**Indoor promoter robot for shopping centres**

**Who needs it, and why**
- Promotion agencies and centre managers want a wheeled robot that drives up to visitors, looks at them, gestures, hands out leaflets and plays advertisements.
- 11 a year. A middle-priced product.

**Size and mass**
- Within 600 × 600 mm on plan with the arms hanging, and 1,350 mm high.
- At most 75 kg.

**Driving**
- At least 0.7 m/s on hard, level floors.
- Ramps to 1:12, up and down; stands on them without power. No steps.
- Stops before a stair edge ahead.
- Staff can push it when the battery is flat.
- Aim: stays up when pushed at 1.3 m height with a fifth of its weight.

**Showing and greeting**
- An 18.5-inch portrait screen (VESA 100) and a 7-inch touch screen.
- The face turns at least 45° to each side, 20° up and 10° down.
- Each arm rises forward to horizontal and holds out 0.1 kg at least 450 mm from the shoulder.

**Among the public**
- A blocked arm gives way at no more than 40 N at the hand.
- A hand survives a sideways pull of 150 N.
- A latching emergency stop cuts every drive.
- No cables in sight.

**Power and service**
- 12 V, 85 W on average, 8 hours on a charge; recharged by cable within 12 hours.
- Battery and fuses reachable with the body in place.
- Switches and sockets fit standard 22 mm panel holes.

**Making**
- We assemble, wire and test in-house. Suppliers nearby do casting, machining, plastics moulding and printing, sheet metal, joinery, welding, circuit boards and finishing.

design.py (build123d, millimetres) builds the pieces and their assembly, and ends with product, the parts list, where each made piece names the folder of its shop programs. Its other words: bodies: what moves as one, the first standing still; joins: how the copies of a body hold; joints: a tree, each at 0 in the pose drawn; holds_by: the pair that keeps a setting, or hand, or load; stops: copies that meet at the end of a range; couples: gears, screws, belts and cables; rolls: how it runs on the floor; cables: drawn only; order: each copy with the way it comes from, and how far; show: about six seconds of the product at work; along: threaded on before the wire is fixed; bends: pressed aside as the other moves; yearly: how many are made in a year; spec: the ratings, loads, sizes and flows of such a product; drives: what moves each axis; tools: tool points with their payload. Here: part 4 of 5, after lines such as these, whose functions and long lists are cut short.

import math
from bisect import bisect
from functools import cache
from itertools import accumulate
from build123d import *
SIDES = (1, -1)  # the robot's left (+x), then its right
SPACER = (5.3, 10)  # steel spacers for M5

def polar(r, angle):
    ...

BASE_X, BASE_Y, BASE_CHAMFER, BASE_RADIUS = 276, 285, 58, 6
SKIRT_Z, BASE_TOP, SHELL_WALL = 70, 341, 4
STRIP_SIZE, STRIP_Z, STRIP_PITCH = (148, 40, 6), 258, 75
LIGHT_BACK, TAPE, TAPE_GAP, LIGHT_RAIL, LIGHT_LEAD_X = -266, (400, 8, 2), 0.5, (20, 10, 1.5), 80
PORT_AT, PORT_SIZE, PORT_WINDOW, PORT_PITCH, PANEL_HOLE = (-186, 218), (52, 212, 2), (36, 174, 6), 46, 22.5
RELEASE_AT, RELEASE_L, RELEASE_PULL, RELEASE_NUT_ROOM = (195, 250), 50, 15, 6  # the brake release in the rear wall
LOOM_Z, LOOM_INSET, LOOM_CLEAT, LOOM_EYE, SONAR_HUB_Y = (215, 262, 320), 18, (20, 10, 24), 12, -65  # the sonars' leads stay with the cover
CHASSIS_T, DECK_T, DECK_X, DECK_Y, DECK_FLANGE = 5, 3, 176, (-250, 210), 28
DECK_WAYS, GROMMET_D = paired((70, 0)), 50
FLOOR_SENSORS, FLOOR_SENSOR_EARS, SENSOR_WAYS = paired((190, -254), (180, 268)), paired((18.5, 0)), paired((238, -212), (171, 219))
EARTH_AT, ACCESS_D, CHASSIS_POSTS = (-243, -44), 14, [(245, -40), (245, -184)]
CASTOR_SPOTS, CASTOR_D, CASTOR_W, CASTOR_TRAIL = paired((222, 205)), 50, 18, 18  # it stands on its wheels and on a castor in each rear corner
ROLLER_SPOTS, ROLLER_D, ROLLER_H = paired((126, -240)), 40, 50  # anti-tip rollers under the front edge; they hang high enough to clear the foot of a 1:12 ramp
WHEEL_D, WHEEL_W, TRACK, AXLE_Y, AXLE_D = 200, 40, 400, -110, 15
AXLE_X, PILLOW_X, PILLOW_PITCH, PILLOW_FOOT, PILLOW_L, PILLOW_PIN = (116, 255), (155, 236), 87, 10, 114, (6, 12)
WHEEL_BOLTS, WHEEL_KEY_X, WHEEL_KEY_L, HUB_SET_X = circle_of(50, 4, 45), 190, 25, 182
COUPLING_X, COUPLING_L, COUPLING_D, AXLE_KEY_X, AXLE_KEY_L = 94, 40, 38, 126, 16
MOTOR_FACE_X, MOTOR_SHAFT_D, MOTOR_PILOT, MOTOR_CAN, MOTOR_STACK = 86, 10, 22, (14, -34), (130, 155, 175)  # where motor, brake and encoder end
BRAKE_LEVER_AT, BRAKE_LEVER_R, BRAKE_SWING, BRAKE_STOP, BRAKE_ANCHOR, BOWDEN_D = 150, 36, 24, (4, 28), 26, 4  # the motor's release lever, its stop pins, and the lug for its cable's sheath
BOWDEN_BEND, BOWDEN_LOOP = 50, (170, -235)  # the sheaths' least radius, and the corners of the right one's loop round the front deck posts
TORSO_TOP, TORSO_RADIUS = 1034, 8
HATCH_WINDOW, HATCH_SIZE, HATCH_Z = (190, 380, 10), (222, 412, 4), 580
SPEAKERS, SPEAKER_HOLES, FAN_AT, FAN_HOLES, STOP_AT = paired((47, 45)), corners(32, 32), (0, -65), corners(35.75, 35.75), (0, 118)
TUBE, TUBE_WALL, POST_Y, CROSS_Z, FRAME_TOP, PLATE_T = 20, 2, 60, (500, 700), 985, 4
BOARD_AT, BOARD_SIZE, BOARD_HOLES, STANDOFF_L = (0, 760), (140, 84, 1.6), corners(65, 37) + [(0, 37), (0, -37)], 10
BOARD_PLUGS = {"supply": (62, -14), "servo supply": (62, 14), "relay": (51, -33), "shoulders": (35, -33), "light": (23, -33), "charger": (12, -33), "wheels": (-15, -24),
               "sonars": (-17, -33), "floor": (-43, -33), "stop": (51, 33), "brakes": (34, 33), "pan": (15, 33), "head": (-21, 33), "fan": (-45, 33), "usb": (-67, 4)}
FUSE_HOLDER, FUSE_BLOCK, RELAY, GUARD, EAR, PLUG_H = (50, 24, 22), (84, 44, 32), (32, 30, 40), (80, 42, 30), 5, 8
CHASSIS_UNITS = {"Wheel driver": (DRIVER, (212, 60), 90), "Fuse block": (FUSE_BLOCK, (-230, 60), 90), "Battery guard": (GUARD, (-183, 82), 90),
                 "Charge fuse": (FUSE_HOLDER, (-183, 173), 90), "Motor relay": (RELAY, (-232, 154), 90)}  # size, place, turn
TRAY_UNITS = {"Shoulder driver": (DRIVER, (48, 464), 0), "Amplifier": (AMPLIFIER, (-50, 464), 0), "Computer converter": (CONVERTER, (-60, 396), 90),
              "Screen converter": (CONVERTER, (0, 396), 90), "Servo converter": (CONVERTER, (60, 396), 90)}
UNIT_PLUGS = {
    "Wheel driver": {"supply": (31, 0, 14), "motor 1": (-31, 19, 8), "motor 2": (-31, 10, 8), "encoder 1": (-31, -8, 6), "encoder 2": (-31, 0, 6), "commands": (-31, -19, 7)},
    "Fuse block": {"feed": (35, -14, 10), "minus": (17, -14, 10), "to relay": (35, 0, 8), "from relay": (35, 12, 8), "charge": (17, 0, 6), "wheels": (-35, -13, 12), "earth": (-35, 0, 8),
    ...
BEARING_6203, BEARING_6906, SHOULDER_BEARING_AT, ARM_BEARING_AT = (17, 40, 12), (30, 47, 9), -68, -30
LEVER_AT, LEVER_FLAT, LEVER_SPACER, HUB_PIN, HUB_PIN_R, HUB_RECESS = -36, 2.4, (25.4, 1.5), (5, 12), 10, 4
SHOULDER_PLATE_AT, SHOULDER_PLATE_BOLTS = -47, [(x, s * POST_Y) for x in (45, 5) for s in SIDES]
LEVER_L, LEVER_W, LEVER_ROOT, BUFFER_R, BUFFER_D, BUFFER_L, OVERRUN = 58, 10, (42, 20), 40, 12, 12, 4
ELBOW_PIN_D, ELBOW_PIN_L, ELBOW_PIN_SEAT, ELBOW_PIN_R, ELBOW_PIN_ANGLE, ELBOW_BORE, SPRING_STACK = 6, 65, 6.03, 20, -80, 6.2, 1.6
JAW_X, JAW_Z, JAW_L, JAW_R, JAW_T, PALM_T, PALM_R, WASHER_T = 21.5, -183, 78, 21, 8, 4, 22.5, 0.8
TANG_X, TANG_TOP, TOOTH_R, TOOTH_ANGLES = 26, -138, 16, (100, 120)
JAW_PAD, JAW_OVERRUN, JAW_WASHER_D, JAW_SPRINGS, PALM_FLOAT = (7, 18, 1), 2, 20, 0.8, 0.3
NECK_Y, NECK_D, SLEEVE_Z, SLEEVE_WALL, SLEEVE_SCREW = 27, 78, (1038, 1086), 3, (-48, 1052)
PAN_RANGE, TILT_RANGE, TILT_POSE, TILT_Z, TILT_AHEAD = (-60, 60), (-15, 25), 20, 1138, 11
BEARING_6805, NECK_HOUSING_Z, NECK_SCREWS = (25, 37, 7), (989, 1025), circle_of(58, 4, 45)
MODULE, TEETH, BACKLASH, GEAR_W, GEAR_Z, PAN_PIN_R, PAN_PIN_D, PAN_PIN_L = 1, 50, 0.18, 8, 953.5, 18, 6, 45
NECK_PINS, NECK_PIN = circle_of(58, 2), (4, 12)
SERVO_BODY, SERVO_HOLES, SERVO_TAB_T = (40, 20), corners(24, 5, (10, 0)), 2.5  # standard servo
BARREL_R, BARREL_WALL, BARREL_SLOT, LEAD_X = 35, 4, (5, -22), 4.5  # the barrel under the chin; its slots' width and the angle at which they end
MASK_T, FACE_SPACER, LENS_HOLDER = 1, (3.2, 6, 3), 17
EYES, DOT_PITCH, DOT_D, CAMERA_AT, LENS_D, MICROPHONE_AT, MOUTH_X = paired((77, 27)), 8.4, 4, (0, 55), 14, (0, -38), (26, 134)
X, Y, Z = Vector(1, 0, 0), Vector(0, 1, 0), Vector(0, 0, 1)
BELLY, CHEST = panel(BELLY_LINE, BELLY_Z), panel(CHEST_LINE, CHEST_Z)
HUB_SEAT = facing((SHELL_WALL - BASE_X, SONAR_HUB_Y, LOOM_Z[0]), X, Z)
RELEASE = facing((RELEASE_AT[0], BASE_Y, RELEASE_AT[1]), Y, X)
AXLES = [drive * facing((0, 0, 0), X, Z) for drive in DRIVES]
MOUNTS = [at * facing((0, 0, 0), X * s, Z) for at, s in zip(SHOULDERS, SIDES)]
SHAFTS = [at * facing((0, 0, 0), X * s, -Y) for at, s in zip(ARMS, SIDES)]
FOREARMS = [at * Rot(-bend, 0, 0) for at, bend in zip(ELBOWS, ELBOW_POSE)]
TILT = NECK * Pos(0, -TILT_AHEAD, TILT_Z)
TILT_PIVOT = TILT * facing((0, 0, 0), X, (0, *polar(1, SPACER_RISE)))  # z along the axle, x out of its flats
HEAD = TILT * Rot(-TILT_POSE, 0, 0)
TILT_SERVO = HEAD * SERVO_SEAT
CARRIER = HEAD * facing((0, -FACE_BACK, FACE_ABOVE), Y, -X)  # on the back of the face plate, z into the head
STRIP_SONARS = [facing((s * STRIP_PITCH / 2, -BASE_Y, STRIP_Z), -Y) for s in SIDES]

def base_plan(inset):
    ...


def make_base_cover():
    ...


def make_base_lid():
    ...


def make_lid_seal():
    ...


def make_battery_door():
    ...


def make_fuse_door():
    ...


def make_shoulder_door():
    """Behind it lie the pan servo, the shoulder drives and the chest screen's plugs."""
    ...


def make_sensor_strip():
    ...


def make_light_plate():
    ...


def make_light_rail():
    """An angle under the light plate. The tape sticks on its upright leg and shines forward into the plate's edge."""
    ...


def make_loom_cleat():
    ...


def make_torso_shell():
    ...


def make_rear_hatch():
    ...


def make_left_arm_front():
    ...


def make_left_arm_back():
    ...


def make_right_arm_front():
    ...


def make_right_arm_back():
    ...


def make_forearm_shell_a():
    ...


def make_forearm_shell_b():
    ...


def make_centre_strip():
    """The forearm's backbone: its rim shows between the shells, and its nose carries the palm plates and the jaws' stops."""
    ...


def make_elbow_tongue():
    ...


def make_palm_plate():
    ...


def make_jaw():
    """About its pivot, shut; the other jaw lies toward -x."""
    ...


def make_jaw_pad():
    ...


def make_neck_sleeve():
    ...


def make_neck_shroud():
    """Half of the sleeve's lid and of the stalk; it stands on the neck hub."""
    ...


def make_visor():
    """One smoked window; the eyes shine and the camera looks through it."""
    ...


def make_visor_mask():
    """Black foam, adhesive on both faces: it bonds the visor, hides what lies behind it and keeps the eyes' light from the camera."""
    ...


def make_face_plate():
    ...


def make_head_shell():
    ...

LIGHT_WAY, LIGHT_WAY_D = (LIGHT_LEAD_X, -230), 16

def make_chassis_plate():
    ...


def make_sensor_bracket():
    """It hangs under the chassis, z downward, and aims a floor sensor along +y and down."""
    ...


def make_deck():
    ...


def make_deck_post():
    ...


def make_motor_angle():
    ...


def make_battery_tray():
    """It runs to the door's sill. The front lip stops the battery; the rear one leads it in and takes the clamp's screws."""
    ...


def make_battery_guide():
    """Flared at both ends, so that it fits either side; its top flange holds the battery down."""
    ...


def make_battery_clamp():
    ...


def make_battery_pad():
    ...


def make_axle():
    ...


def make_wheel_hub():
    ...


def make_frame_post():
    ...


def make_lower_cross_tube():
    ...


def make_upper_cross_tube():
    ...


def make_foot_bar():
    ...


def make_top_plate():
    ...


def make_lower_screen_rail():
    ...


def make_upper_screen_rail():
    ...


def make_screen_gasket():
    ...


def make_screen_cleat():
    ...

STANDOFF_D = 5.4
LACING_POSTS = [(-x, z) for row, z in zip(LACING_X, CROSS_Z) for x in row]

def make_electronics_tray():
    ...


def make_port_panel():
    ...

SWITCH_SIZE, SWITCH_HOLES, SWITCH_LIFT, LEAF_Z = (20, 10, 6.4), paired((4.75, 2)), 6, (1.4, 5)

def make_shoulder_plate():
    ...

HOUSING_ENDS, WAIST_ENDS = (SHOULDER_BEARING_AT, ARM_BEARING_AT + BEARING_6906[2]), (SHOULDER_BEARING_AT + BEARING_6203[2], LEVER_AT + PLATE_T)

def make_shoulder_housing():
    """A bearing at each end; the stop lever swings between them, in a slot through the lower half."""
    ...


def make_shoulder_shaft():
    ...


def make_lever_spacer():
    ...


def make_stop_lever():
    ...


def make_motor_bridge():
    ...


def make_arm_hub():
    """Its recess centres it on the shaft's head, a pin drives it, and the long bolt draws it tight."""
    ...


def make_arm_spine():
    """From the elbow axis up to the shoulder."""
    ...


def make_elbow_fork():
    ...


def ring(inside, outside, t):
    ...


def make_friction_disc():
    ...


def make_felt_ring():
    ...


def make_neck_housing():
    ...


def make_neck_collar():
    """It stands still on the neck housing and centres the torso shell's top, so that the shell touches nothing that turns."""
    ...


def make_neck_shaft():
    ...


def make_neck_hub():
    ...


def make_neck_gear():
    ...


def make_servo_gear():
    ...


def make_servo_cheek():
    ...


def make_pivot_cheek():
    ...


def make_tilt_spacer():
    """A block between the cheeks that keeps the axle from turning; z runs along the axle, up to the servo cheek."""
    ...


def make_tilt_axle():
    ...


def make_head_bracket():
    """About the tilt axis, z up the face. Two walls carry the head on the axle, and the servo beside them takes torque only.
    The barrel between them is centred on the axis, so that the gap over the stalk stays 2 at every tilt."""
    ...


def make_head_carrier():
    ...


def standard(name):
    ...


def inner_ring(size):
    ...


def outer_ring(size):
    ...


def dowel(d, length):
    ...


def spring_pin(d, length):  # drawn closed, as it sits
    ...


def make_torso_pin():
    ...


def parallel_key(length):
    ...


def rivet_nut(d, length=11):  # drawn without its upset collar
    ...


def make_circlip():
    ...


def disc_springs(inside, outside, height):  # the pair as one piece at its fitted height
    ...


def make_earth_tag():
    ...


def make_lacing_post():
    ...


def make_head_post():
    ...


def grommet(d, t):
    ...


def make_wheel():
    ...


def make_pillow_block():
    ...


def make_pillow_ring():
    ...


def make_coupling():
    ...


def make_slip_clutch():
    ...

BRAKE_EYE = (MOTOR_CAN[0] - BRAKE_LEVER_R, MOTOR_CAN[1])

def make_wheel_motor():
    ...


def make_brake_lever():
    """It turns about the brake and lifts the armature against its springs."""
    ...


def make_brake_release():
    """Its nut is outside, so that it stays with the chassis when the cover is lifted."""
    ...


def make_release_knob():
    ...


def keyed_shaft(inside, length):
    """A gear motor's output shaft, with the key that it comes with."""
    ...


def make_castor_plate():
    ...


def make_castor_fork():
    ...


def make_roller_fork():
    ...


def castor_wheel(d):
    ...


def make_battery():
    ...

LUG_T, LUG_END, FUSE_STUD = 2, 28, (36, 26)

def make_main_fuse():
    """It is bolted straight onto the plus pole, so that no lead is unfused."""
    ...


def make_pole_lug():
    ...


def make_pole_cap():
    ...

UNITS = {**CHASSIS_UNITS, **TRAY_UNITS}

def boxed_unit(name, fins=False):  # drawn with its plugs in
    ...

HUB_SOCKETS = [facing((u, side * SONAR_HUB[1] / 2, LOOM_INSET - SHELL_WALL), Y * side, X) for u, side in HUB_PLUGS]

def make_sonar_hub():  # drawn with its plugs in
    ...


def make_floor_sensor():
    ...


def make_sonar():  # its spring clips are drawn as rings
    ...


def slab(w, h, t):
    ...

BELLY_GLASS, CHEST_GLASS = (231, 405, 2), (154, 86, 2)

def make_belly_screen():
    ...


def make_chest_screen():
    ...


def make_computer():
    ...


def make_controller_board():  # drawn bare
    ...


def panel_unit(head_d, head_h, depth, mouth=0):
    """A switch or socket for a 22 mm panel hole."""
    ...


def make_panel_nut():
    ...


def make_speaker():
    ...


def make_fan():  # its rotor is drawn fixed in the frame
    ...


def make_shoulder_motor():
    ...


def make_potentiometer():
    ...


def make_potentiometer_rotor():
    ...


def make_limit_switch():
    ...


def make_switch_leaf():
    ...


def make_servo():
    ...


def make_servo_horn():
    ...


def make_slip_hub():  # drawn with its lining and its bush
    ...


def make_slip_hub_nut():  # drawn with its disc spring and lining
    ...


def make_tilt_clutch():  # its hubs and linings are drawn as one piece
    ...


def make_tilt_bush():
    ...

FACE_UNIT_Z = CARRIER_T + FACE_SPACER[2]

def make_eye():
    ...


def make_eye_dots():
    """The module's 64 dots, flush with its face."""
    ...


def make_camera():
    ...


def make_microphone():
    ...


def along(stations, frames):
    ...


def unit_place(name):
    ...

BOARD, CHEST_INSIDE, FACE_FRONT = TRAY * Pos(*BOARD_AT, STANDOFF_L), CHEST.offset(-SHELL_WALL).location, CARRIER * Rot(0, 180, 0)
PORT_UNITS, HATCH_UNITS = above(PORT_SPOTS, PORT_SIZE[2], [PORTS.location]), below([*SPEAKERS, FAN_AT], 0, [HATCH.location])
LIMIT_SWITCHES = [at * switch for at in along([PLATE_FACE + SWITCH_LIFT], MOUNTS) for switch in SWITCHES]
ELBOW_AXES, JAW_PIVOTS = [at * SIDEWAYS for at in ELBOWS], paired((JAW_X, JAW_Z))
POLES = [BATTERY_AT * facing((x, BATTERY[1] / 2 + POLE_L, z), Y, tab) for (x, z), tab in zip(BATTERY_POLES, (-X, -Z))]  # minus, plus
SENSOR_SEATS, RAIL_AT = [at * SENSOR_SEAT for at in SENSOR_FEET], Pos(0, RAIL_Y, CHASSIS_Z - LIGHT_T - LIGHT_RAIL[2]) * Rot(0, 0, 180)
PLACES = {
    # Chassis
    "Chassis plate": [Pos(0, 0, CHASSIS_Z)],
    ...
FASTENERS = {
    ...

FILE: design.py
    "Hub set screw": "ISO4026 M5x8 with thread lock",
    "Wheel screw": "ISO4762 M6x16 with thread lock",
    "Pillow set screw": "ISO4026 M5x8 with thread lock",
    "Pillow bolt": "ISO4762 M8x25",
    "Pillow nut": "ISO10511 M8",
    "Motor set screw": "ISO4026 M5x12 with thread lock",
    "Axle set screw": "ISO4026 M5x8 with thread lock",
    "Wheel motor screw": "ISO4762 M6x12 with thread lock",
    "Guide bolt": "ISO4762 M6x20",
    "Guide nut": "ISO10511 M6",
    "Tray clinch nut": "CLINCH M5",
    "Clamp screw": "ISO7380 M5x16 with nylon patch",
    "Pole screw": "ISO4762 M6x12",
    "Chassis unit screw": "ISO7380 M4x8",
    "Earth screw": "ISO7380 M4x8",
    "Post screw": "ISO7380 M8x20 with thread lock",
    "Deck screw": "ISO7380 M8x16 with nylon patch",
    "Deck clinch nut": "CLINCH M5",
    "Foot bolt": "ISO7380 M8x20 with thread lock",
    "Rail clinch nut": "CLINCH M5",
    "Monitor screw": "ISO7380 M4x8 with nylon patch",
    "Tray screw": "ISO4762 M5x30 with thread lock",
    "Board screw": "ISO7380 M3x8 with nylon patch",
    "Tray unit screw": "ISO7380 M4x8 with thread lock",
    "Cover screw": "ISO7380 M5x16 with nylon patch",
    "Lid screw": "ISO7380 M5x16 with nylon patch",
    "Sonar hub screw": "ISO7380 M4x16",
    "Sonar hub nut": "ISO10511 M4",
    "Door screw": "ISO7380 M4x12 with nylon patch",
    "Port screw": "ISO7380 M4x12 with nylon patch",
    "Torso screw": "ISO7380 M5x20 with nylon patch",
    "Chest screen screw": "TAPPING 3.5x9.5",
    "Hatch screw": "ISO7380 M4x12 with nylon patch",
    "Speaker screw": "ISO7380 M4x12",
    "Fan screw": "ISO7380 M4x35",
    "Hatch nut": "ISO10511 M4",
    "Shoulder bolt": "ISO7380 M5x16 with thread lock",
    "Housing screw": "ISO4762 M4x10 with thread lock",
    "Stop bolt": "ISO4762 M5x25",
    "Stop nut": "ISO10511 M5",
    "Switch screw": "ISO4762 M2x16 with nylon patch",
    "Potentiometer screw": "ISO4762 M3x30 with nylon patch",
    "Gearbox set screw": "ISO4026 M5x12 with thread lock",
    "Shaft set screw": "ISO4026 M5x12 with thread lock",
    "Bridge screw": "ISO7380 M4x8 with thread lock",
    "Gearbox screw": "ISO7380 M4x8 with thread lock",
    "Spine screw": "ISO4762 M4x20 with thread lock",
    "Hub bolt": "ISO4762 M8x100 with thread lock",
    "Arm top screw": "TAPPING 2.9x25",
    "Arm front screw": "TAPPING 2.9x32",
    "Arm back screw": "TAPPING 2.9x32",
    "Elbow bolt": "ISO4762 M6x70",
    "Elbow nut": "ISO10511 M6",
    "Fork screw": "TAPPING 4.2x16",
    "Forearm screw": "TAPPING 2.9x16",
    "Wrist screw": "TAPPING 3.5x45",
    "Jaw screw": "ISO7045 M4x25",
    "Jaw nut washer": "ISO7089 M4",
    "Jaw nut": "ISO10511 M4",
    "Neck housing screw": "ISO7380 M4x12 with thread lock",
    "Neck set screw": "ISO4026 M5x8 with thread lock",
    "Servo screw": "ISO7380 M3x6 with nylon patch",
    "Slip hub set screw": "ISO4026 M4x10 with thread lock",
    "Sleeve screw": "ISO7380 M3x8 with nylon patch",
    "Shroud screw": "ISO4762 M4x30 with nylon patch",
    "Cheek screw": "ISO7380 M4x12 with thread lock",
    "Spacer screw": "ISO10642 M4x12 with thread lock",
    "Tilt set screw": "ISO4026 M5x16 with thread lock",
    "Tilt clutch set screw": "ISO4026 M4x8 with thread lock",
    "Head bracket screw": "ISO7380 M4x10 with nylon patch",
    "Tilt servo screw": "TAPPING 2.9x9.5",
    "Face unit screw": "ISO7380 M3x8 with nylon patch",
    "Face screw": "ISO10642 M4x16 with nylon patch",
    "Head screw": "ISO7380 M4x12 with nylon patch",
}


def copies(name, piece=None):
    piece = standard(FASTENERS[name]) if piece is None else piece
    return [place * piece for place in PLACES[name]]


if __name__ == "__main__":
    assembly = Compound(children=[
        *copies("Chassis plate", make_chassis_plate()),  # Chassis plate
        *copies("Light plate", make_light_plate()),  # Light plate
        *copies("Light rail", make_light_rail()),  # Light rail
        *copies("Light plate screw"),  # Light plate screw
        *copies("LED tape", slab(*TAPE)),  # LED tape
        *copies("Sensor bracket", make_sensor_bracket()),  # Sensor bracket
        *copies("Sensor bracket screw"),  # Sensor bracket screw
        *copies("Floor sensor", make_floor_sensor()),  # Floor sensor
        *copies("Floor sensor screw"),  # Floor sensor screw
        *copies("Sensor grommet", grommet(LIGHT_WAY_D, CHASSIS_T)),  # Sensor grommet
        *copies("Castor plate", make_castor_plate()),  # Castor plate
        *copies("Castor fork", make_castor_fork()),  # Castor fork
        *copies("Castor wheel", castor_wheel(CASTOR_D)),  # Castor wheel
        *copies("Roller fork", make_roller_fork()),  # Roller fork
        *copies("Anti-tip roller", castor_wheel(ROLLER_D)),  # Anti-tip roller
        *copies("Castor bolt"),  # Castor bolt
        *copies("Castor nut"),  # Castor nut
        *copies("Bracket bolt"),  # Bracket bolt
        *copies("Bracket nut"),  # Bracket nut
        *copies("Axle", make_axle()),  # Axle
        *copies("Wheel key", parallel_key(WHEEL_KEY_L)),  # Wheel key
        *copies("Axle key", parallel_key(AXLE_KEY_L)),  # Axle key
        *copies("Wheel hub", make_wheel_hub()),  # Wheel hub
        *copies("Hub set screw"),  # Hub set screw
        *copies("Drive wheel", make_wheel()),  # Drive wheel
        *copies("Wheel screw"),  # Wheel screw
        *copies("Pillow block", make_pillow_block()),  # Pillow block
        *copies("Pillow bearing inner ring", make_pillow_ring()),  # Pillow bearing inner ring
        *copies("Pillow set screw"),  # Pillow set screw
        *copies("Pillow bolt"),  # Pillow bolt
        *copies("Pillow nut"),  # Pillow nut
        *copies("Pillow pin", spring_pin(*PILLOW_PIN)),  # Pillow pin
        *copies("Coupling", make_coupling()),  # Coupling
        *copies("Motor set screw"),  # Motor set screw
        *copies("Axle set screw"),  # Axle set screw
        *copies("Motor angle", make_motor_angle()),  # Motor angle
        *copies("Wheel motor", make_wheel_motor()),  # Wheel motor
        *copies("Wheel motor shaft", keyed_shaft(30, 26)),  # Wheel motor shaft
        *copies("Brake lever", make_brake_lever()),  # Brake lever
        *copies("Wheel motor screw"),  # Wheel motor screw
        *copies("Battery tray", make_battery_tray()),  # Battery tray
        *copies("Tray clinch nut"),  # Tray clinch nut
        *copies("Battery", make_battery()),  # Battery
        *copies("Battery guide", make_battery_guide()),  # Battery guide
        *copies("Battery clamp", make_battery_clamp()),  # Battery clamp
        *copies("Battery pad", make_battery_pad()),  # Battery pad
        *copies("Clamp screw"),  # Clamp screw
        *copies("Pole lug", make_pole_lug()),  # Pole lug
        *copies("Pole screw"),  # Pole screw
        *copies("Pole cap", make_pole_cap()),  # Pole cap
        *copies("Guide bolt"),  # Guide bolt
        *copies("Guide nut"),  # Guide nut
        *copies("Wheel driver", boxed_unit("Wheel driver", True)),  # Wheel driver
        *copies("Fuse block", boxed_unit("Fuse block")),  # Fuse block

        *copies("Main fuse", make_main_fuse()),  # Main fuse
        *copies("Battery guard", boxed_unit("Battery guard", True)),  # Battery guard
        *copies("Charge fuse", boxed_unit("Charge fuse")),  # Charge fuse
        *copies("Motor relay", boxed_unit("Motor relay")),  # Motor relay
        *copies("Chassis unit screw"),  # Chassis unit screw
        *copies("Earth tag", make_earth_tag()),  # Earth tag
        *copies("Earth screw"),  # Earth screw
        *copies("Deck post", make_deck_post()),  # Deck post
        *copies("Post screw"),  # Post screw
        *copies("Deck", make_deck()),  # Deck
        *copies("Deck screw"),  # Deck screw
        *copies("Deck clinch nut"),  # Deck clinch nut
        *copies("Grommet", grommet(GROMMET_D, DECK_T)),  # Grommet
        *copies("Light grommet", grommet(LIGHT_WAY_D, CHASSIS_T)),  # Light grommet
        *copies("Foot bar", make_foot_bar()),  # Foot bar
        *copies("Foot bolt"),  # Foot bolt
        *copies("Deck rivet nut", rivet_nut(8, 16)),  # Deck rivet nut
        *copies("Frame post", make_frame_post()),  # Frame post
        *copies("Lower cross tube", make_lower_cross_tube()),  # Lower cross tube
        *copies("Upper cross tube", make_upper_cross_tube()),  # Upper cross tube
        *copies("Top plate", make_top_plate()),  # Top plate
        *copies("Lower screen rail", make_lower_screen_rail()),  # Lower screen rail
        *copies("Upper screen rail", make_upper_screen_rail()),  # Upper screen rail
        *copies("Rail clinch nut"),  # Rail clinch nut
        *copies("Belly screen", make_belly_screen()),  # Belly screen
        *copies("Belly screen face", slab(*BELLY_GLASS)),  # Belly screen face
        *copies("Monitor screw"),  # Monitor screw
        *copies("Screen gasket", make_screen_gasket()),  # Screen gasket
        *copies("Electronics tray", make_electronics_tray()),  # Electronics tray
        *copies("Tray screw"),  # Tray screw
        *copies("Tube spacer", ring(*SPACER, TUBE - TUBE_WALL)),  # Tube spacer
        *copies("Lacing post", make_lacing_post()),  # Lacing post
        *copies("Standoff", ring(3, STANDOFF_D, STANDOFF_L)),  # Standoff
        *copies("Computer", make_computer()),  # Computer
        *copies("Controller board", make_controller_board()),  # Controller board
        *copies("Board screw"),  # Board screw
        *copies("Shoulder driver", boxed_unit("Shoulder driver", True)),  # Shoulder driver
        *copies("Amplifier", boxed_unit("Amplifier", True)),  # Amplifier
        *copies("Computer converter", boxed_unit("Computer converter", True)),  # Computer converter
        *copies("Screen converter", boxed_unit("Screen converter", True)),  # Screen converter
        *copies("Servo converter", boxed_unit("Servo converter", True)),  # Servo converter
        *copies("Tray unit screw"),  # Tray unit screw
        *copies("Base cover", make_base_cover()),  # Base cover
        *copies("Skirt rivet nut", rivet_nut(5)),  # Skirt rivet nut
        *copies("Cover screw"),  # Cover screw
        *copies("Base lid", make_base_lid()),  # Base lid
        *copies("Lid seal", make_lid_seal()),  # Lid seal
        *copies("Lid screw"),  # Lid screw
        *copies("Sensor strip", make_sensor_strip()),  # Sensor strip
        *copies("Ultrasonic sensor", make_sonar()),  # Ultrasonic sensor
        *copies("Sonar hub", make_sonar_hub()),  # Sonar hub
        *copies("Sonar hub screw"),  # Sonar hub screw
        *copies("Sonar hub nut"),  # Sonar hub nut
        *copies("Loom cleat", make_loom_cleat()),  # Loom cleat
        *copies("Port panel", make_port_panel()),  # Port panel
        *copies("Battery door", make_battery_door()),  # Battery door
        *copies("Fuse door", make_fuse_door()),  # Fuse door
        *copies("Door rivet nut", rivet_nut(4)),  # Door rivet nut
        *copies("Door screw"),  # Door screw
        *copies("Port screw"),  # Port screw
        *copies("Isolator switch", panel_unit(24, 20, 40)),  # Isolator switch
        *copies("Charge socket", panel_unit(0, 0, 30, 16)),  # Charge socket
        *copies("Power button", panel_unit(18, 6, 30)),  # Power button
        *copies("USB socket", panel_unit(0, 0, 30, 14)),  # USB socket
        *copies("Brake release", make_brake_release()),  # Brake release
        *copies("Release knob", make_release_knob()),  # Release knob
        *copies("Panel nut", make_panel_nut()),  # Panel nut
        *copies("Torso shell", make_torso_shell()),  # Torso shell
        *copies("Torso screw"),  # Torso screw
        *copies("Torso rivet nut", rivet_nut(5)),  # Torso rivet nut
        *copies("Torso pin", make_torso_pin()),  # Torso pin
        *copies("Screen cleat", make_screen_cleat()),  # Screen cleat
        *copies("Chest screen", make_chest_screen()),  # Chest screen
        *copies("Chest screen face", slab(*CHEST_GLASS)),  # Chest screen face
        *copies("Chest screen screw"),  # Chest screen screw
        *copies("Hatch rivet nut", rivet_nut(4)),  # Hatch rivet nut
        *copies("Rear hatch", make_rear_hatch()),  # Rear hatch
        *copies("Shoulder door", make_shoulder_door()),  # Shoulder door
        *copies("Hatch screw"),  # Hatch screw
        *copies("Stop button", panel_unit(40, 24, 42)),  # Stop button
        *copies("Speaker", make_speaker()),  # Speaker
        *copies("Fan", make_fan()),  # Fan
        *copies("Speaker screw"),  # Speaker screw
        *copies("Fan screw"),  # Fan screw
        *copies("Hatch nut"),  # Hatch nut
        *copies("Shoulder plate", make_shoulder_plate()),  # Shoulder plate
        *copies("Shoulder bolt"),  # Shoulder bolt
        *copies("Post rivet nut", rivet_nut(5)),  # Post rivet nut
        *copies("Shoulder housing", make_shoulder_housing()),  # Shoulder housing
        *copies("Housing screw"),  # Housing screw
        *copies("Shoulder bearing outer ring", outer_ring(BEARING_6203)),  # Shoulder bearing outer ring
        *copies("Shoulder bearing inner ring", inner_ring(BEARING_6203)),  # Shoulder bearing inner ring
        *copies("Arm bearing outer ring", outer_ring(BEARING_6906)),  # Arm bearing outer ring
        *copies("Arm bearing inner ring", inner_ring(BEARING_6906)),  # Arm bearing inner ring
        *copies("Shoulder shaft", make_shoulder_shaft()),  # Shoulder shaft
        *copies("Circlip", make_circlip()),  # Circlip
        *copies("Hub pin", spring_pin(*HUB_PIN)),  # Hub pin
        *copies("Lever spacer", make_lever_spacer()),  # Lever spacer
        *copies("Stop lever", make_stop_lever()),  # Stop lever
        *copies("Stop post", ring(*SPACER, BUFFER_L)),  # Stop post
        *copies("Buffer", ring(9.5, BUFFER_D, BUFFER_L)),  # Buffer
        *copies("Stop bolt"),  # Stop bolt
        *copies("Stop nut"),  # Stop nut
        *copies("Limit switch", make_limit_switch()),  # Limit switch
        *copies("Switch leaf", make_switch_leaf()),  # Switch leaf
        *copies("Switch spacer", ring(2.2, 5, SWITCH_LIFT)),  # Switch spacer
        *copies("Switch screw"),  # Switch screw
        *copies("Potentiometer", make_potentiometer()),  # Potentiometer
        *copies("Potentiometer rotor", make_potentiometer_rotor()),  # Potentiometer rotor
        *copies("Potentiometer spacer", ring(3.2, 6, SHOULDER_PLATE_AT - HOUSING_ENDS[0])),  # Potentiometer spacer
        *copies("Potentiometer screw"),  # Potentiometer screw
        *copies("Slip clutch", make_slip_clutch()),  # Slip clutch
        *copies("Gearbox set screw"),  # Gearbox set screw
        *copies("Shaft set screw"),  # Shaft set screw
        *copies("Motor bridge", make_motor_bridge()),  # Motor bridge
        *copies("Bridge screw"),  # Bridge screw
        *copies("Shoulder motor", make_shoulder_motor()),  # Shoulder motor
        *copies("Shoulder motor shaft", keyed_shaft(24, 17.5)),  # Shoulder motor shaft
        *copies("Gearbox screw"),  # Gearbox screw
        *copies("Arm hub", make_arm_hub()),  # Arm hub
        *copies("Felt ring", make_felt_ring()),  # Felt ring
        *copies("Arm spine", make_arm_spine()),  # Arm spine
        *copies("Spine screw"),  # Spine screw
        *copies("Hub bolt"),  # Hub bolt
        *copies("Elbow tongue", make_elbow_tongue()),  # Elbow tongue
        *copies("Elbow pin", dowel(ELBOW_PIN_D, ELBOW_PIN_L)),  # Elbow pin
        *copies("Left arm front", make_left_arm_front()),  # Left arm front
        *copies("Left arm back", make_left_arm_back()),  # Left arm back
        *copies("Right arm front", make_right_arm_front()),  # Right arm front
        *copies("Right arm back", make_right_arm_back()),  # Right arm back
        *copies("Arm top screw"),  # Arm top screw
        *copies("Arm front screw"),  # Arm front screw
        *copies("Arm back screw"),  # Arm back screw
        *copies("Elbow fork", make_elbow_fork()),  # Elbow fork
        *copies("Friction disc", make_friction_disc()),  # Friction disc
        *copies("Elbow bolt"),  # Elbow bolt
        *copies("Elbow disc springs", disc_springs(6.2, 12.5, SPRING_STACK)),  # Elbow disc springs
        *copies("Elbow nut"),  # Elbow nut
        *copies("Centre strip", make_centre_strip()),  # Centre strip
        *copies("Fork screw"),  # Fork screw
        *copies("Forearm shell A", make_forearm_shell_a()),  # Forearm shell A
        *copies("Forearm shell B", make_forearm_shell_b()),  # Forearm shell B
        *copies("Forearm screw"),  # Forearm screw
        *copies("Palm plate", make_palm_plate()),  # Palm plate
        *copies("Wrist screw"),  # Wrist screw
        *copies("Jaw", make_jaw()),  # Jaw
        *copies("Jaw pad", make_jaw_pad()),  # Jaw pad
        *copies("Jaw front washer", ring(4.3, JAW_WASHER_D, WASHER_T)),  # Jaw front washer
        *copies("Jaw back washer", ring(4.3, JAW_WASHER_D, WASHER_T)),  # Jaw back washer
        *copies("Jaw screw"),  # Jaw screw
        *copies("Jaw nut washer"),  # Jaw nut washer
        *copies("Jaw disc springs", disc_springs(4.2, 8, JAW_SPRINGS)),  # Jaw disc springs
        *copies("Jaw nut"),  # Jaw nut
        *copies("Neck housing", make_neck_housing()),  # Neck housing
        *copies("Neck housing screw"),  # Neck housing screw
        *copies("Neck pin", spring_pin(*NECK_PIN)),  # Neck pin
        *copies("Neck collar", make_neck_collar()),  # Neck collar
        *copies("Neck bearing outer ring", outer_ring(BEARING_6805)),  # Neck bearing outer ring
        *copies("Neck bearing inner ring", inner_ring(BEARING_6805)),  # Neck bearing inner ring
        *copies("Neck shaft", make_neck_shaft()),  # Neck shaft
        *copies("Neck gear", make_neck_gear()),  # Neck gear
        *copies("Pan stop pin", dowel(PAN_PIN_D, PAN_PIN_L)),  # Pan stop pin
        *copies("Neck set screw"),  # Neck set screw
        *copies("Neck servo", make_servo()),  # Neck servo
        *copies("Servo horn", make_servo_horn()),  # Servo horn
        *copies("Servo screw"),  # Servo screw
        *copies("Servo gear", make_servo_gear()),  # Servo gear
        *copies("Slip hub", make_slip_hub()),  # Slip hub
        *copies("Slip hub nut", make_slip_hub_nut()),  # Slip hub nut
        *copies("Slip hub set screw"),  # Slip hub set screw
        *copies("Neck hub", make_neck_hub()),  # Neck hub
        *copies("Neck sleeve", make_neck_sleeve()),  # Neck sleeve
        *copies("Sleeve screw"),  # Sleeve screw
        *copies("Neck shroud", make_neck_shroud()),  # Neck shroud
        *copies("Shroud screw"),  # Shroud screw
        *copies("Servo cheek", make_servo_cheek()),  # Servo cheek
        *copies("Pivot cheek", make_pivot_cheek()),  # Pivot cheek
        *copies("Cheek screw"),  # Cheek screw
        *copies("Tilt spacer", make_tilt_spacer()),  # Tilt spacer
        *copies("Spacer screw"),  # Spacer screw
        *copies("Tilt axle", make_tilt_axle()),  # Tilt axle
        *copies("Tilt set screw"),  # Tilt set screw
        *copies("Tilt clutch", make_tilt_clutch()),  # Tilt clutch
        *copies("Tilt clutch set screw"),  # Tilt clutch set screw
        *copies("Head carrier", make_head_carrier()),  # Head carrier
        *copies("Head bracket", make_head_bracket()),  # Head bracket
        *copies("Head bracket screw"),  # Head bracket screw
        *copies("Tilt bush", make_tilt_bush()),  # Tilt bush
        *copies("Tilt servo screw"),  # Tilt servo screw
        *copies("Eye module", make_eye()),  # Eye module
        *copies("Eye LED dots", make_eye_dots()),  # Eye LED dots
        *copies("Camera", make_camera()),  # Camera
        *copies("Microphone", make_microphone()),  # Microphone
        *copies("Face unit spacer", ring(*FACE_SPACER)),  # Face unit spacer
        *copies("Face unit screw"),  # Face unit screw
        *copies("Face plate", make_face_plate()),  # Face plate
        *copies("Face screw"),  # Face screw
        *copies("Visor mask", make_visor_mask()),  # Visor mask
        *copies("Visor", make_visor()),  # Visor
        *copies("Head post", make_head_post()),  # Head post
        *copies("Head shell", make_head_shell()),  # Head shell
        *copies("Head screw"),  # Head screw
    ])


# ---------------------------------------------------------------- What the product is made of, and how it moves

WHITE, GLOSS, BLACK = "#f1f1f4 plastic", "#f1f1f4 paint", "#0c0c0e plastic"
CASTOR_UNIT, ROLLER_UNIT = "swivel castor 50, 65 high, double ball race, polyurethane tyre, 60 kg", f"fixed castor {ROLLER_D}, {ROLLER_H} high, polyurethane tyre, 50 kg"
RELEASE_UNIT = "twist-lock pull control for two Bowden cables, 15 stroke, 22 mm, with switch 30 V 1 A"
PILLOW_UNIT = "pillow block with sealed ball bearing, bore 15, centre height 30"
WHEEL_MOTOR = "DC gear motor 12 V 55 W, two-start worm 40:1 that can be driven back, 80 rpm, 4 N m, keyed shaft, suppressed, with quadrature encoder and spring-applied brake 0.1 N m with release lever"
SHOULDER_MOTOR = "DC gear motor 12 V 20 W, self-locking worm 500:1, 7 rpm, 10 N m, keyed shaft, suppressed"
SERVO = "metal-geared standard bus servo 6 V, 250:1, 3.2 N m stall, output in two ball races, reports position, load and temperature, with 8 mm stub shaft horn"
BELLY_SCREEN, CHEST_SCREEN = "open-frame LCD monitor 18.5 inch, 12 V 16 W, VESA 100", "LCD touch screen 7 inch, 12 V 4 W"
LIMIT_SWITCH, POTENTIOMETER = "micro switch 30 V 1 A with leaf", "through-shaft potentiometer 10k, 14 D bore"
ARM_BEARING, EYE = "ball bearing 6906-2Z, 30 x 47 x 9", "blue 8 x 8 LED matrix module 5 V 1 W with MAX7219 driver"
PANEL_THREAD = {"male": True, "d": 22, "pitch": 1, "from": [0, 0, 0], "to": [0, 0, -12]}
HAND_NAMES = ("left", "right")


def made(folder, material, finish):
    return {"folder": folder, "material": material, "finish": finish}


def bought(name, finish, grams, **more):
    return {"bought": name, "finish": finish, "grams": grams, **more}


def tapped(d, a, b):
    return {"male": False, "d": d, "pitch": {3: 0.5, 4: 0.7, 5: 0.8, 6: 1, 8: 1.25}[d], "from": list(a), "to": list(b)}


def tapped_at(d, spots, z0, z1):
    return [tapped(d, (x, y, z0), (x, y, z1)) for x, y in spots]


def every(*pieces):
    return [f"{name}-{n + 1}" for name in pieces for n in range(len(PLACES[name]))]


def of(k, *pieces):
    """The copies of these pieces on the left (0) or on the right (1)."""
    return [copy for name in pieces for half in [len(PLACES[name]) // 2] for copy in every(name)[k * half:(k + 1) * half]]


def place_of(copy):
    name, _, number = copy.rpartition("-")
    return PLACES[name][int(number) - 1]


def point(at, *spot):
    return [round(v, 3) for v in (at * Pos(*spot)).position]


def way(at, direction=Z):
    return [round(v, 6) for v in (at * Pos(direction)).position - at.position]


def hinge(name, on, at, direction=Z, span=None, pose=0, moves=None, **more):
    limits = {"range": [end - pose for end in span]} if span else {}
    return {"name": name, "type": "hinge", "on": on, "moves": moves or name, "at": point(at), "axis": way(at, direction), **limits, **more}


def joined(copies, hosts, how):
    """Each host takes an equal share of the copies."""
    return [[copy, hosts[n * len(hosts) // len(copies)], how] for n, copy in enumerate(copies)]


def put(copies, direction=None, travel=60):
    return {"put": [copies] if isinstance(copies, str) else copies, **({"from": list(direction), "travel": travel} if direction is not None else {})}


def fit(copies, direction=Z, travel=40):
    """Steps that bring copies in along a direction of their own: a screw or nut along its axis."""
    ways = {}
    for copy in copies:
        ways.setdefault(tuple(way(place_of(copy), direction)), []).append(copy)
    return [put(some, one, travel) for one, some in ways.items()]


def fasten(copies):
    """Screws, pins and nuts, each over its own length."""
    length = lambda copy: float((FASTENERS[copy.rpartition("-")[0]].split()[1].partition("x")[2] or 10))
    return [step for name in dict.fromkeys(c.rpartition("-")[0] for c in copies) for some in [[c for c in copies if c.rpartition("-")[0] == name]] for step in fit(some, Z, length(some[0]) + 2)]


def group(name, steps, direction, travel):
    return [{"group": name, "steps": steps}, put("@" + name, direction, travel)]


def wheel_drive_steps(k):
    """The wheel set goes down against its pins; then the motor, on its angle, slides into the coupling from the middle."""
    hand, out, (blocks, rings) = HAND_NAMES[k], Vector(way(AXLES[k])), (of(k, name) for name in ("Pillow block", "Pillow bearing inner ring"))
    motor = [put(of(k, "Motor angle")), put(of(k, "Wheel motor", "Wheel motor shaft", "Brake lever"), -out), *fasten(of(k, "Wheel motor screw"))]
    return [*group(f"{hand} wheel drive", [
        put(of(k, "Axle")), *fit(of(k, "Wheel key"), X), *fit(of(k, "Wheel hub"), Z, 100), *fasten(of(k, "Hub set screw")),
        *fit(of(k, "Drive wheel"), Z, 100), *fasten(of(k, "Wheel screw")),
        put([blocks[0], rings[0]], -out, 80), put([blocks[1], rings[1]], out), *fasten(of(k, "Pillow set screw")),
        *fit(of(k, "Axle key"), X), *fit(of(k, "Coupling"), -Z), *fasten(of(k, "Axle set screw"))], Z, 220),
        *fasten(every("Pillow bolt", "Pillow nut")[k::2]),
        {"group": f"{hand} motor", "steps": motor}, {"put": [f"@{hand} motor"], "path": [list(out * -46), [0, 0, 250]]}, *fasten(of(k, "Motor set screw"))]


def shoulder_steps(k):
    """The arm bearing is pressed onto the shaft first, then by its outer ring into the housing; the stop lever stands in the slot while the shaft goes through it.
    A flat ram presses both rings of the second bearing at once, with housing and shaft on a stepped anvil."""
    out, down = Vector(way(MOUNTS[k])), way(MOUNTS[k], -X)
    shaft = [put(of(k, "Shoulder shaft")), put(of(k, "Arm bearing outer ring", "Arm bearing inner ring"), -out, 80)]
    motor = [put(of(k, "Motor bridge")), put(of(k, "Shoulder motor", "Shoulder motor shaft"), -out), *fasten(of(k, "Gearbox screw"))]
    return [*group(f"{HAND_NAMES[k]} shoulder drive", [
        put(of(k, "Shoulder housing")), put(of(k, "Stop lever"), down), *group(f"{HAND_NAMES[k]} shoulder shaft", shaft, out, 80),
        put(of(k, "Lever spacer"), -out), put(of(k, "Shoulder bearing outer ring", "Shoulder bearing inner ring"), -out), put(of(k, "Circlip"), -out),
        put(of(k, "Shoulder plate"), -out), *fasten(of(k, "Housing screw")),
        put(of(k, "Potentiometer spacer"), -out), put(of(k, "Potentiometer", "Potentiometer rotor"), -out), *fasten(of(k, "Potentiometer screw")),
        put(of(k, "Slip clutch"), -out), *group(f"{HAND_NAMES[k]} shoulder motor", motor, -out, 80), *fasten(of(k, "Bridge screw", "Shaft set screw", "Gearbox set screw")),
        put(of(k, "Stop post"), out), put(of(k, "Buffer"), out), *fasten(of(k, "Stop bolt", "Stop nut")), put(of(k, "Switch spacer"), out),
        *[put(list(pair), out) for pair in zip(of(k, "Limit switch"), of(k, "Switch leaf"))], *fasten(of(k, "Switch screw"))], out, 130),
        *fasten(of(k, "Shoulder bolt"))]


def arm_steps(k):
    hand, across, down = HAND_NAMES[k], Vector(way(ELBOW_AXES[k])), way(FOREARMS[k], -Z)
    palms, discs, shells = of(k, "Palm plate"), of(k, "Friction disc"), [f"{hand.title()} arm {half}-1" for half in ("front", "back")]
    forearm = [put(of(k, "Centre strip")), *fit(of(k, "Elbow fork")), *fasten(of(k, "Fork screw")), put(palms[1], down), put(palms[0], down), *fasten(of(k, "Wrist screw")),
               *[step for jaw, tip in zip(of(k, "Jaw"), of(k, "Jaw pad")) for step in group(jaw.lower(), [put(jaw), *fit([tip])], way(place_of(jaw), Vector(*polar(1, TOOTH_ANGLES[0] - 180))), 60)],
               put(of(k, "Jaw front washer", "Jaw back washer"), down, 100), *fasten(of(k, "Jaw screw", "Jaw nut washer")), *fit(of(k, "Jaw disc springs")), *fasten(of(k, "Jaw nut"))]
    bones = [put(of(k, "Arm spine")), *fit(of(k, "Elbow tongue"), -Z, 90), put(discs[0], across, 10), put(discs[1], -across, 10), *group(f"{hand} forearm", forearm, down, 80),
             *fit(of(k, "Elbow pin"), Z, 65), *fasten(of(k, "Elbow bolt")), *fit(of(k, "Elbow disc springs")), *fasten(of(k, "Elbow nut")),
             *fit(of(k, "Forearm shell A"), X, 60), *fit(of(k, "Forearm shell B"), -X, 60), *fasten(of(k, "Forearm screw"))]
    return [*group(f"{hand} arm hub", [put(of(k, "Arm hub")), *fit(of(k, "Hub pin"), -Z)], way(SHAFTS[k]), 40),
            *fit(of(k, "Felt ring"), Z, 70), *group(f"{hand} arm", bones, way(SHAFTS[k]), 100), *fasten(of(k, "Spine screw", "Hub bolt")),
            *fit(shells[:1], -Y), *fit(shells[1:], Y), *fasten(of(k, "Arm top screw", "Arm front screw", "Arm back screw"))]


def into_chest(copies):
    return {"put": copies, "path": [list(CHEST.z_dir * -40), [0, 0, -TORSO_TOP]]}


CHASSIS_STEPS = [  # on a trestle
    put("Chassis plate-1"), put(every("Pillow pin"), Z), put(every("Deck post"), Z), *fasten(every("Post screw")),
    *[put(of(k, *unit), -Z) for unit in (("Castor plate", "Castor fork", "Castor wheel"), ("Roller fork", "Anti-tip roller")) for k in (0, 1)], *fasten(every("Castor bolt", "Castor nut")),
    *wheel_drive_steps(0), *wheel_drive_steps(1), *fasten(every("Bracket bolt", "Bracket nut")),
    put("Light plate-1", -Z), *group("light rail", [put("Light rail-1"), put("LED tape-1", -Y)], -Z, 60), *fasten(every("Light plate screw")),
    put(every("Light grommet", "Sensor grommet", "Earth tag", *CHASSIS_UNITS), Z), *fasten(every("Earth screw", "Chassis unit screw")), put(every("Lacing post")[len(LACING_POSTS):], Z),
    *[step for n in range(len(FLOOR_SENSORS)) for step in group(f"floor sensor {n + 1}", [
        put(f"Sensor bracket-{n + 1}"), *fit([f"Floor sensor-{n + 1}"]), *fasten(every("Floor sensor screw")[2 * n:2 * n + 2])], -Z, 60)], *fasten(every("Sensor bracket screw")),
    *group("battery tray", [put("Battery tray-1"), *fasten(every("Tray clinch nut"))], Z, 300), put(every("Battery guide"), Z, 300), *fasten(every("Guide bolt", "Guide nut"))]
BATTERY_STEPS = [
    put("Battery-1", Y, 360), *group("battery clamp", [put("Battery clamp-1"), *fit(["Battery pad-1"])], Y, 140), *fasten(every("Clamp screw")),
    *fit(every("Main fuse", "Pole lug"), Z, 140), *fasten(every("Pole screw")), *fit(every("Pole cap"))]
NECK_BEARING_STEPS = [  # the upper bearing is pressed onto the shaft first, then by its outer ring into the housing
    put("Neck housing-1"), *group("neck shaft", [put("Neck shaft-1"), put(["Neck bearing outer ring-1", "Neck bearing inner ring-1"], -Z, 90)], Z, 90),
    put(["Neck bearing outer ring-2", "Neck bearing inner ring-2"], -Z)]  # a flat ram on both rings, with housing and shaft on a stepped anvil
FRAME_STEPS = [
    put("Foot bar-2"), put(every("Frame post")[2:], Z), put("Lower cross tube-1", -Y), put("Upper cross tube-1", -Y), put("Top plate-1", Z),
    put(every("Frame post")[:2], Y, 80), put("Foot bar-1", -Z), *fit(every("Post rivet nut")),
    *group("neck bearing", NECK_BEARING_STEPS, Z, 60), put(every("Neck pin"), Z), *fasten(every("Neck housing screw")), put("Neck collar-1", Z),
    *group("neck gear", [put("Neck gear-1"), *fit(every("Pan stop pin"), -Z, 50)], -Z, 50), *fasten(["Neck set screw-1"]),
    put(["Neck servo-1", "Servo horn-1"], -Z), *fasten(every("Servo screw")),
    *group("servo gear", [put("Slip hub-1"), put("Servo gear-1", -Z), put("Slip hub nut-1", -Z)], -Z, 40), *fasten(every("Slip hub set screw")),
    *shoulder_steps(0), *shoulder_steps(1)]
SCREEN_STEPS = [
    put(every("Belly screen", "Belly screen face")), *fit(["Screen gasket-1"]),
    *[step for k, rail in enumerate(every("Lower screen rail", "Upper screen rail")) for step in group(rail[:-2].lower(), [put(rail), *fasten(of(k, "Rail clinch nut"))], Y, 60)],
    *fasten(every("Monitor screw"))]
TRAY_STEPS = [put("Electronics tray-1"), *fit(every("Standoff"), -Z), put(every("Computer", "Controller board", *TRAY_UNITS), Y), *fasten(every("Board screw", "Tray unit screw"))]
COVER_STEPS = [
    put("Base cover-1"), *fit(every("Loom cleat", "Skirt rivet nut", "Door rivet nut")), put("Sensor strip-1", -Y), *fit(every("Ultrasonic sensor", "Sonar hub")),
    *fasten(every("Sonar hub screw")), *fit(every("Sonar hub nut")), {"put": every("Brake release", "Release knob"), "path": [[0, -60, 0], [0, 0, -BASE_TOP]]}, put("Panel nut-6", Y),
    *group("ports", [put("Port panel-1"), put(every("Isolator switch", "Charge socket", "Power button", "USB socket"), Y), put(every("Panel nut")[:4], -Y)], Y, 60), *fasten(every("Port screw"))]
TORSO_STEPS = [
    put("Torso shell-1"), into_chest(every("Screen cleat")), *fit(every("Hatch rivet nut", "Torso rivet nut")), into_chest(every("Chest screen", "Chest screen face")),
    *fasten(every("Chest screen screw")), *fit(every("Torso pin"))]
HATCH_STEPS = [put("Rear hatch-1"), put("Stop button-1", Y), put("Panel nut-5", -Y), put(every("Speaker", "Fan"), -Y), *fasten(every("Speaker screw", "Fan screw", "Hatch nut"))]
FACE_STEPS = [
    put("Head carrier-1"), *group("head bracket", [put("Head bracket-1"), *fit(every("Tilt bush"), -Z, 12)], way(CARRIER), 60), *fasten(every("Head bracket screw")), *fit(every("Face unit spacer")),
    *[step for k in (0, 1) for step in fit(of(k, "Eye module", "Eye LED dots"))], *fit(every("Camera", "Microphone")), *fasten(every("Face unit screw")),
    *fit(["Face plate-1"]), *fasten(every("Face screw")), *fit(every("Head post")), *fit(["Visor mask-1"]), *fit(["Visor-1"])]
NECK_STEPS = [
    put("Neck hub-1", Z), *fasten(["Neck set screw-2"]), put(every("Servo cheek", "Pivot cheek"), Z), *fasten(every("Cheek screw")),
    *fit(every("Neck shroud"), Y), *fasten(every("Shroud screw")), put("Neck sleeve-1", Z, 160), *fasten(every("Sleeve screw")),
    *group("face", FACE_STEPS, way(HEAD), 90), put("Tilt spacer-1", way(TILT_PIVOT, X)), *fasten(every("Spacer screw")),
    put("Tilt clutch-1", way(CARRIER)), put("Tilt axle-1", -X, 70), *fasten(every("Tilt set screw")),
    put(["Neck servo-2", "Servo horn-2"], X), *fasten(every("Tilt servo screw", "Tilt clutch set screw")), *fit(["Head shell-1"], Z, 120), *fasten(every("Head screw"))]

JAW_NAMES = [f"{hand} jaw {n}" for hand in HAND_NAMES for n in (1, 2)]


def cable(d, *route, finish="black rubber", radius=None):
    """A cable through these corners, each bent at the radius or at 3.5 diameters; a name in the route is the body that carries what follows."""
    on, spots = "frame", []
    for item in route:
        if isinstance(item, str):
            on = item
        else:
            spots.append((on, Vector(*item)))
    ways = [(b - a).normalized() for (_, a), (_, b) in zip(spots, spots[1:])]
    marks = [(*spots[0], ways[0])]
    for (on, corner), before, after in zip(spots[1:], ways, ways[1:]):
        lead = (radius or 3.5 * d) * math.tan(math.radians(before.get_angle(after)) / 2)
        marks += [(on, corner - before * lead, before), (on, corner + after * lead, after)] if lead > 0.5 else [(on, corner, after)]
    return {"d": d, "finish": finish, "through": [[on, [round(v, 1) for v in at], [round(v, 3) for v in toward]] for on, at, toward in [*marks, (*spots[-1], ways[-1])]]}


# Cable ways. Power rises through the right grommet, signals through the left; each cable keeps a lane of its own in y.
# With the arms raised the base cover lifts clear of the chassis: the sonar hub's one plug and the port panel's leads are undone through the two doors, and the brake release by its nut.
# The ties that lace the cables to the posts are not drawn
RED, GREY, UNDER_DECK, RISER_X = "red rubber", "grey rubber", 296, DECK_WAYS[0][0]
PORT_X, (CHARGE_Z, ISOLATOR_Z, BUTTON_Z, USB_Z) = PORT_AT[0], [at.position.Z for at in PORT_UNITS]
SOCKETS_Y, INNER_X, OUTER_X, OVER_BATTERY = -8, RISER_X - 13, RISER_X + 13, 312


def plug(unit, name, level):
    """From a boxed unit's plug straight out to a level: a height over the chassis, or a y behind the tray."""
    x, y, z = point(unit_place(unit), *UNIT_PLUGS[unit][name][:2], UNITS[unit][0][2])
    return [(x, y, z), (x, level, z) if unit in TRAY_UNITS else (x, y, level)]


def to_plug(unit, name, level):
    return plug(unit, name, level)[::-1]


def from_fuses(k, rise):
    lane = 6 * k - 18
    return [*plug("Fuse block", f"way {k}", 160), (-238, lane, 240), (-238, lane, UNDER_DECK), (-RISER_X, lane, UNDER_DECK), (-RISER_X, lane, rise)]


def from_board(name, lane, aside=0):
    x, y, z = point(BOARD * Pos(aside, 0), *BOARD_PLUGS[name], BOARD_SIZE[2])
    return [(x, y, z), (x, lane, z)]


def through_deck(name, x, lane, level=OVER_BATTERY, aside=0):
    return [*from_board(name, lane + 72, aside), (x, lane + 72, 640), (x, lane + 72, 450), (x, lane, 345), (x, lane, level)]


def into_base(name, k, aside=0):
    lane = 4.5 * k - 9
    return [*through_deck(name, RISER_X, lane, UNDER_DECK, aside), (238, lane, UNDER_DECK), (238, lane, 245)]


def past_wheel(z):
    """Laced to the two posts outside the left tyre."""
    return [(x - 6, y + ahead, z) for (x, y), ahead in zip(CHASSIS_POSTS, (12, -12))]


def to_floor_sensor(n, rise):
    return [(*SENSOR_WAYS[n], rise), (*SENSOR_WAYS[n], 50), point(SENSOR_SEATS[n], 0, 0, -19), point(SENSOR_SEATS[n], 0, 0, -7)]


def on_motor(k, height, ahead=0, out=0):
    return point(AXLES[k], height, MOTOR_CAN[0] + SIDES[k] * ahead, MOTOR_FACE_X + MOTOR_CAN[1] + out)

def release_cable(k, x, *between):
    """From the knob along the left deck posts, to which it is laced, and through the motor's lug to its lever."""
    (y, z), motor, aside = BRAKE_EYE, PLACES["Brake lever"][k], SIDES[k] * -2.5
    lever, lug, bend = (point(motor, BRAKE_LEVER_AT, y, z + out) for out in (3, BRAKE_ANCHOR, x - MOTOR_FACE_X - z))
    return cable(BOWDEN_D, "brake release", point(RELEASE, aside, 0, -RELEASE_L), "frame", point(RELEASE, aside, 0, -RELEASE_L - 20),
                 *[(*spot, RELEASE_AT[1]) for spot in ((x, 150), *between)], bend, lug, f"{HAND_NAMES[k]} brake lever", lever, radius=BOWDEN_BEND)


def from_shoulder_driver(k, rise):
    start, corner = plug("Shoulder driver", f"lead {k}", 5 * k)
    return [start, corner, (-21, 5 * k, CROSS_Z[0] + 6), (-21, 5 * k, rise)]


def in_shoulder(k, up, y, out):
    return point(MOUNTS[k], up, -SIDES[k] * y, out)


def up_the_neck(x, y):
    return [(x, NECK_Y + y + 16, 880), (x, NECK_Y + y, 938), "neck", (x, NECK_Y + y, 1085)]


def into_head(side, back):
    """Through a slot in the barrel and behind the tilt spacer; two leads lie one behind the other in each slot."""
    x, y = side * LEAD_X, TILT_AHEAD + 5 * back
    return [point(TILT, x, y, -40), point(TILT, x, y + 1, -9), point(TILT, x, y + 13, 14), "head", point(HEAD, x, y + 12, 52)]


def to_socket(x, y, rise=30):
    return [point(CARRIER, x, y, rise), point(CARRIER, x, y, FACE_UNIT_Z + 7)]


def sonar_lead(n, at, *between):
    return cable(3, point(HUB_SEAT * HUB_SOCKETS[n], 0, 0, PLUG_H), point(HUB_SEAT * HUB_SOCKETS[n], 0, 0, PLUG_H + 14), *between, point(at, 0, 0, -32), point(at, 0, 0, -18))


def front_sonar_lead(n, at):
    """Through the cleats along the cover's right and front walls; the six leads lie round one another."""
    inward, up = polar(3.6, (-105, -45, -165, 15, 135, 75)[n])
    (x1, y1), (x2, y2) = base_plan(LOOM_INSET + inward)[:-3:-1]
    run = [(x1, -165), (x1, y1), (x2, y2), (at.position.X - 36, y2)]
    return sonar_lead(n, at, *[(x, y, LOOM_Z[0] + up) for x, y in run[:min(n + 2, 4)]])


def switch_lead(n):
    k, at = n // 2, LIMIT_SWITCHES[n]
    y = math.copysign(1, at.position.Y)
    return cable(2.5, *from_shoulder_driver(4 + n, 765), in_shoulder(k, -112, y * 20 + 8, -85), in_shoulder(k, -105, y * 36, -35), in_shoulder(k, -70, y * 69, -35),
                 *[point(at, SIDES[n % 2] * reach, 3.8, SWITCH_SIZE[2] / 2) for reach in (22, SWITCH_SIZE[0] / 2)], finish=GREY)


LOOM_X, LOOM_Y, STRIP_HEADS = LOOM_INSET - BASE_X, BASE_Y - LOOM_INSET, along([STRIP_SIZE[2]], STRIP_SONARS)
CABLES = [
    # Supply
    cable(7, point(POLES[1], FUSE_STUD[0], 0, FUSE_STUD[1]), point(POLES[1], FUSE_STUD[0], 0, 74), (-150, 254, ISOLATOR_Z), (PORT_X + 10, 254, ISOLATOR_Z), finish=RED),  # main fuse to isolator
    cable(7, (PORT_X, 247, ISOLATOR_Z + 4), *to_plug("Battery guard", "in", ISOLATOR_Z + 4), finish=RED),  # isolator to battery guard
    cable(7, *plug("Battery guard", "out", 135), *to_plug("Fuse block", "feed", 135), finish=RED),
    cable(7, point(POLES[0], LUG_END, 0, 5), point(POLES[0], 70, 0, 5), (-30, 218, 266), (-216, 218, 266), *to_plug("Fuse block", "minus", 266)),  # battery to negative bus
    cable(3, *plug("Battery guard", "minus", 120), *to_plug("Fuse block", "guard", 120)),  # battery guard to negative bus
    cable(5, *plug("Fuse block", "earth", 130), (EARTH_AT[0], -10, 130), (EARTH_AT[0], -10, SKIRT_Z + 3.5), (EARTH_AT[0], EARTH_AT[1] + 14, SKIRT_Z + 3.5), finish="green rubber"),
    cable(4, (PORT_X + 3, 257, CHARGE_Z - 3), *to_plug("Charge fuse", "in", CHARGE_Z - 3), finish=RED),
    cable(4, *plug("Charge fuse", "out", 175), (PORT_X + 3, 220, ISOLATOR_Z - 5), (PORT_X + 3, 247, ISOLATOR_Z - 5), finish=RED),  # on to the isolator's battery side
    cable(4, (PORT_X - 5, 257, CHARGE_Z - 3), (PORT_X - 5, 225, CHARGE_Z - 3), (-212, 150, 160), *to_plug("Fuse block", "charge", 160)),  # charge socket to negative bus
    cable(3, (PORT_X - 5, 257, BUTTON_Z - 3), (PORT_X - 5, 200, BUTTON_Z - 3), *to_plug("Battery guard", "remote", BUTTON_Z - 3), finish=GREY),  # power button
    cable(5, *plug("Fuse block", "to relay", 132), *to_plug("Motor relay", "in", 132), finish=RED),
    cable(5, *plug("Motor relay", "out", 132), *to_plug("Fuse block", "from relay", 132), finish=RED),
    cable(8, *plug("Fuse block", "wheels", 156), *[(x, y, 156) for x, y in ((-152, 25), (-152, -57), (152, -57), (152, 91))], *to_plug("Wheel driver", "supply", 156)),
    cable(5, *from_fuses(1, 390), (-94, -12, 440), (-94, -12, 690), *from_board("supply", -5)[::-1]),
    cable(5.5, *from_fuses(2, 400), *to_plug("Shoulder driver", "supply", -6)),
    cable(5.5, *from_fuses(3, 405), *to_plug("Amplifier", "supply", 0)),
    *[cable(5.5, *from_fuses(k, rise), *to_plug(unit, "in", 6 * k - 18)) for k, unit, rise in ((4, "Servo converter", 345), (5, "Screen converter", 362), (6, "Computer converter", 345))],
    cable(5, *plug("Computer converter", "out", 2), (48, 2, 505), (-72, 46, 545), (-72, 46, 576), (-72, -24, 576)),
    cable(5, *plug("Servo converter", "out", 14), (-94, 14, 480), (-94, 14, 720), *from_board("servo supply", 14)[::-1]),
    cable(5, *plug("Screen converter", "belly", 24), (-112, 24, 470), (-134, 24, 555), (-134, -175, 555), (-85, -175, 555)),
    cable(4, *plug("Screen converter", "chest", 8), (8, 8, 700), (-6, -8, 790), (-20, -70, 830), point(CHEST_INSIDE, -20, 0, -52), point(CHEST_INSIDE, -20, 0, -18)),
    # From the computer
    cable(6, (85, -22, 600), (133, -22, 600), (133, -164, 600), (85, -164, 600)),  # belly screen's video
    cable(5, (78, SOCKETS_Y, 660), (78, 14, 660), (78, -18, 824), (60, -70, 830), point(CHEST_INSIDE, 30, 0, -52), point(CHEST_INSIDE, 30, 0, -18)),  # chest screen's video and touch
    cable(4, (85, -22, 655), (104, -22, 655), (104, -35, 764), (70, -35, 764), finish=GREY),  # controller's USB
    cable(3, (79, SOCKETS_Y, 540), (79, 8, 540), *to_plug("Amplifier", "sound", 8), finish=GREY),
    *[cable(4, *plug("Amplifier", f"speaker {k}", 60 - 8 * k), (20, 60 - 8 * k, 402 - 8 * k), (x, 84, 402 - 8 * k), (x, 84, HATCH_Z + z), (x, 102, HATCH_Z + z), finish=RED)
      for k, (x, z) in enumerate(SPEAKERS, 1)],  # the hatch's leads hang in loops, so that it comes away far enough to unplug them
    *[cable(4, (64, SOCKETS_Y, z), (64, 72 + y, z), (INNER_X, 72 + y, 520), (INNER_X, 72 + y, 450), (INNER_X, y, 345), (INNER_X, y, OVER_BATTERY), (-120, 222 + y, OVER_BATTERY),
            (PORT_X + 4, 222 + y, OVER_BATTERY + 6), (PORT_X + 4, 222 + y, port), (PORT_X + 4, 257, port), finish=GREY) for port, y, z in ((BUTTON_Z, 7, 560), (USB_Z, 14, 575))],
    cable(4, (66, SOCKETS_Y, 640), (66, 30, 640), (50, 44, 800), *up_the_neck(3.5, -2), *into_head(1, 0), *to_socket(*CAMERA_AT), finish=GREY),
    cable(3.2, (66, SOCKETS_Y, 625), (66, 38, 625), (44, 50, 800), *up_the_neck(2, 3.5), *into_head(1, 1), point(CARRIER, 0, -5, 42), *[point(CARRIER, 0, y, FACE_UNIT_Z + 4) for y in (-5, MICROPHONE_AT[1] + 4)], finish=GREY),
    # From the controller
    cable(4, *from_board("head", 42, -4), *up_the_neck(-3.5, -2), *into_head(-1, 0), point(CARRIER, 10, 8, 30), *to_socket(EYES[0][0] + 3, EYES[0][1])),
    cable(3, "head", *to_socket(EYES[0][0] - 3, EYES[0][1], 26)[::-1], point(CARRIER, 0, 14, 22), *to_socket(*EYES[1], 26)),  # from eye to eye
    cable(3, *from_board("head", 50, 6), *up_the_neck(-3, 3.5), *into_head(-1, 1), point(HEAD, 8, 46, 62), *[point(TILT_SERVO, SERVO_BODY[0] - 10 + out, 0, -22) for out in (24, 0)], finish=RED),
    cable(3, *from_board("pan", 112), (-30, 112, 1005), (-30, 77, 1005), (-10, 77, 1005), finish=RED),
    cable(3, *from_board("shoulders", 6), (-60, 6, 600), *to_plug("Shoulder driver", "commands", 6), finish=GREY),
    cable(4, *from_board("stop", 70), (-51, 70, 580), (0, 76, 580), (0, 76, HATCH_Z + STOP_AT[1]), (0, 102, HATCH_Z + STOP_AT[1]), finish=RED),
    cable(3, *from_board("fan", 92), (-70, 92, 700), (-70, 92, 420), (-62, 124, 420), (-62, 124, 530), (-40, 124, 530)),
    cable(3, *from_board("relay", -18), (-94, -18, 680), (-94, -18, 440), (-RISER_X, -18, 390), (-RISER_X, -18, UNDER_DECK), (-226, -18, UNDER_DECK), (-226, -18, 235), *to_plug("Motor relay", "coil", 185), finish=RED),
    cable(3, *from_fuses(7, 0)[:-2], (-OUTER_X, 24, UNDER_DECK), (-OUTER_X, 12, 322), (-OUTER_X, 12, 400), (-94, 2, 450), (-94, 2, 670), *from_board("relay", -8, 4)[::-1], finish=RED),  # drive bus, behind its 1 A fuse
    *[cable(3, *through_deck("brakes", x, lane, aside=8 * k - 4), on_motor(k, OVER_BATTERY - WHEEL_D / 2, -46), on_motor(k, MOTOR_STACK[0] + 8, -46), on_motor(k, MOTOR_STACK[0] + 8, -20), finish=RED)
      for k, (x, lane) in enumerate(((RISER_X, -18), (INNER_X, -14)))],
    cable(4, *through_deck("sonars", INNER_X, -7), (-100, -28, OVER_BATTERY - 20), (-235, -28, 280), (LOOM_X + 8, -8, 225), *[point(HUB_SEAT * HUB_SOCKETS[-1], 0, 0, PLUG_H + out) for out in (24, 0)], finish=GREY),
    cable(3, *through_deck("charger", INNER_X, 0), (-115, 210, OVER_BATTERY), (-172, 210, 290), (-172, 232, CHARGE_Z + 5), (PORT_X + 2, 257, CHARGE_Z + 5), finish=GREY),
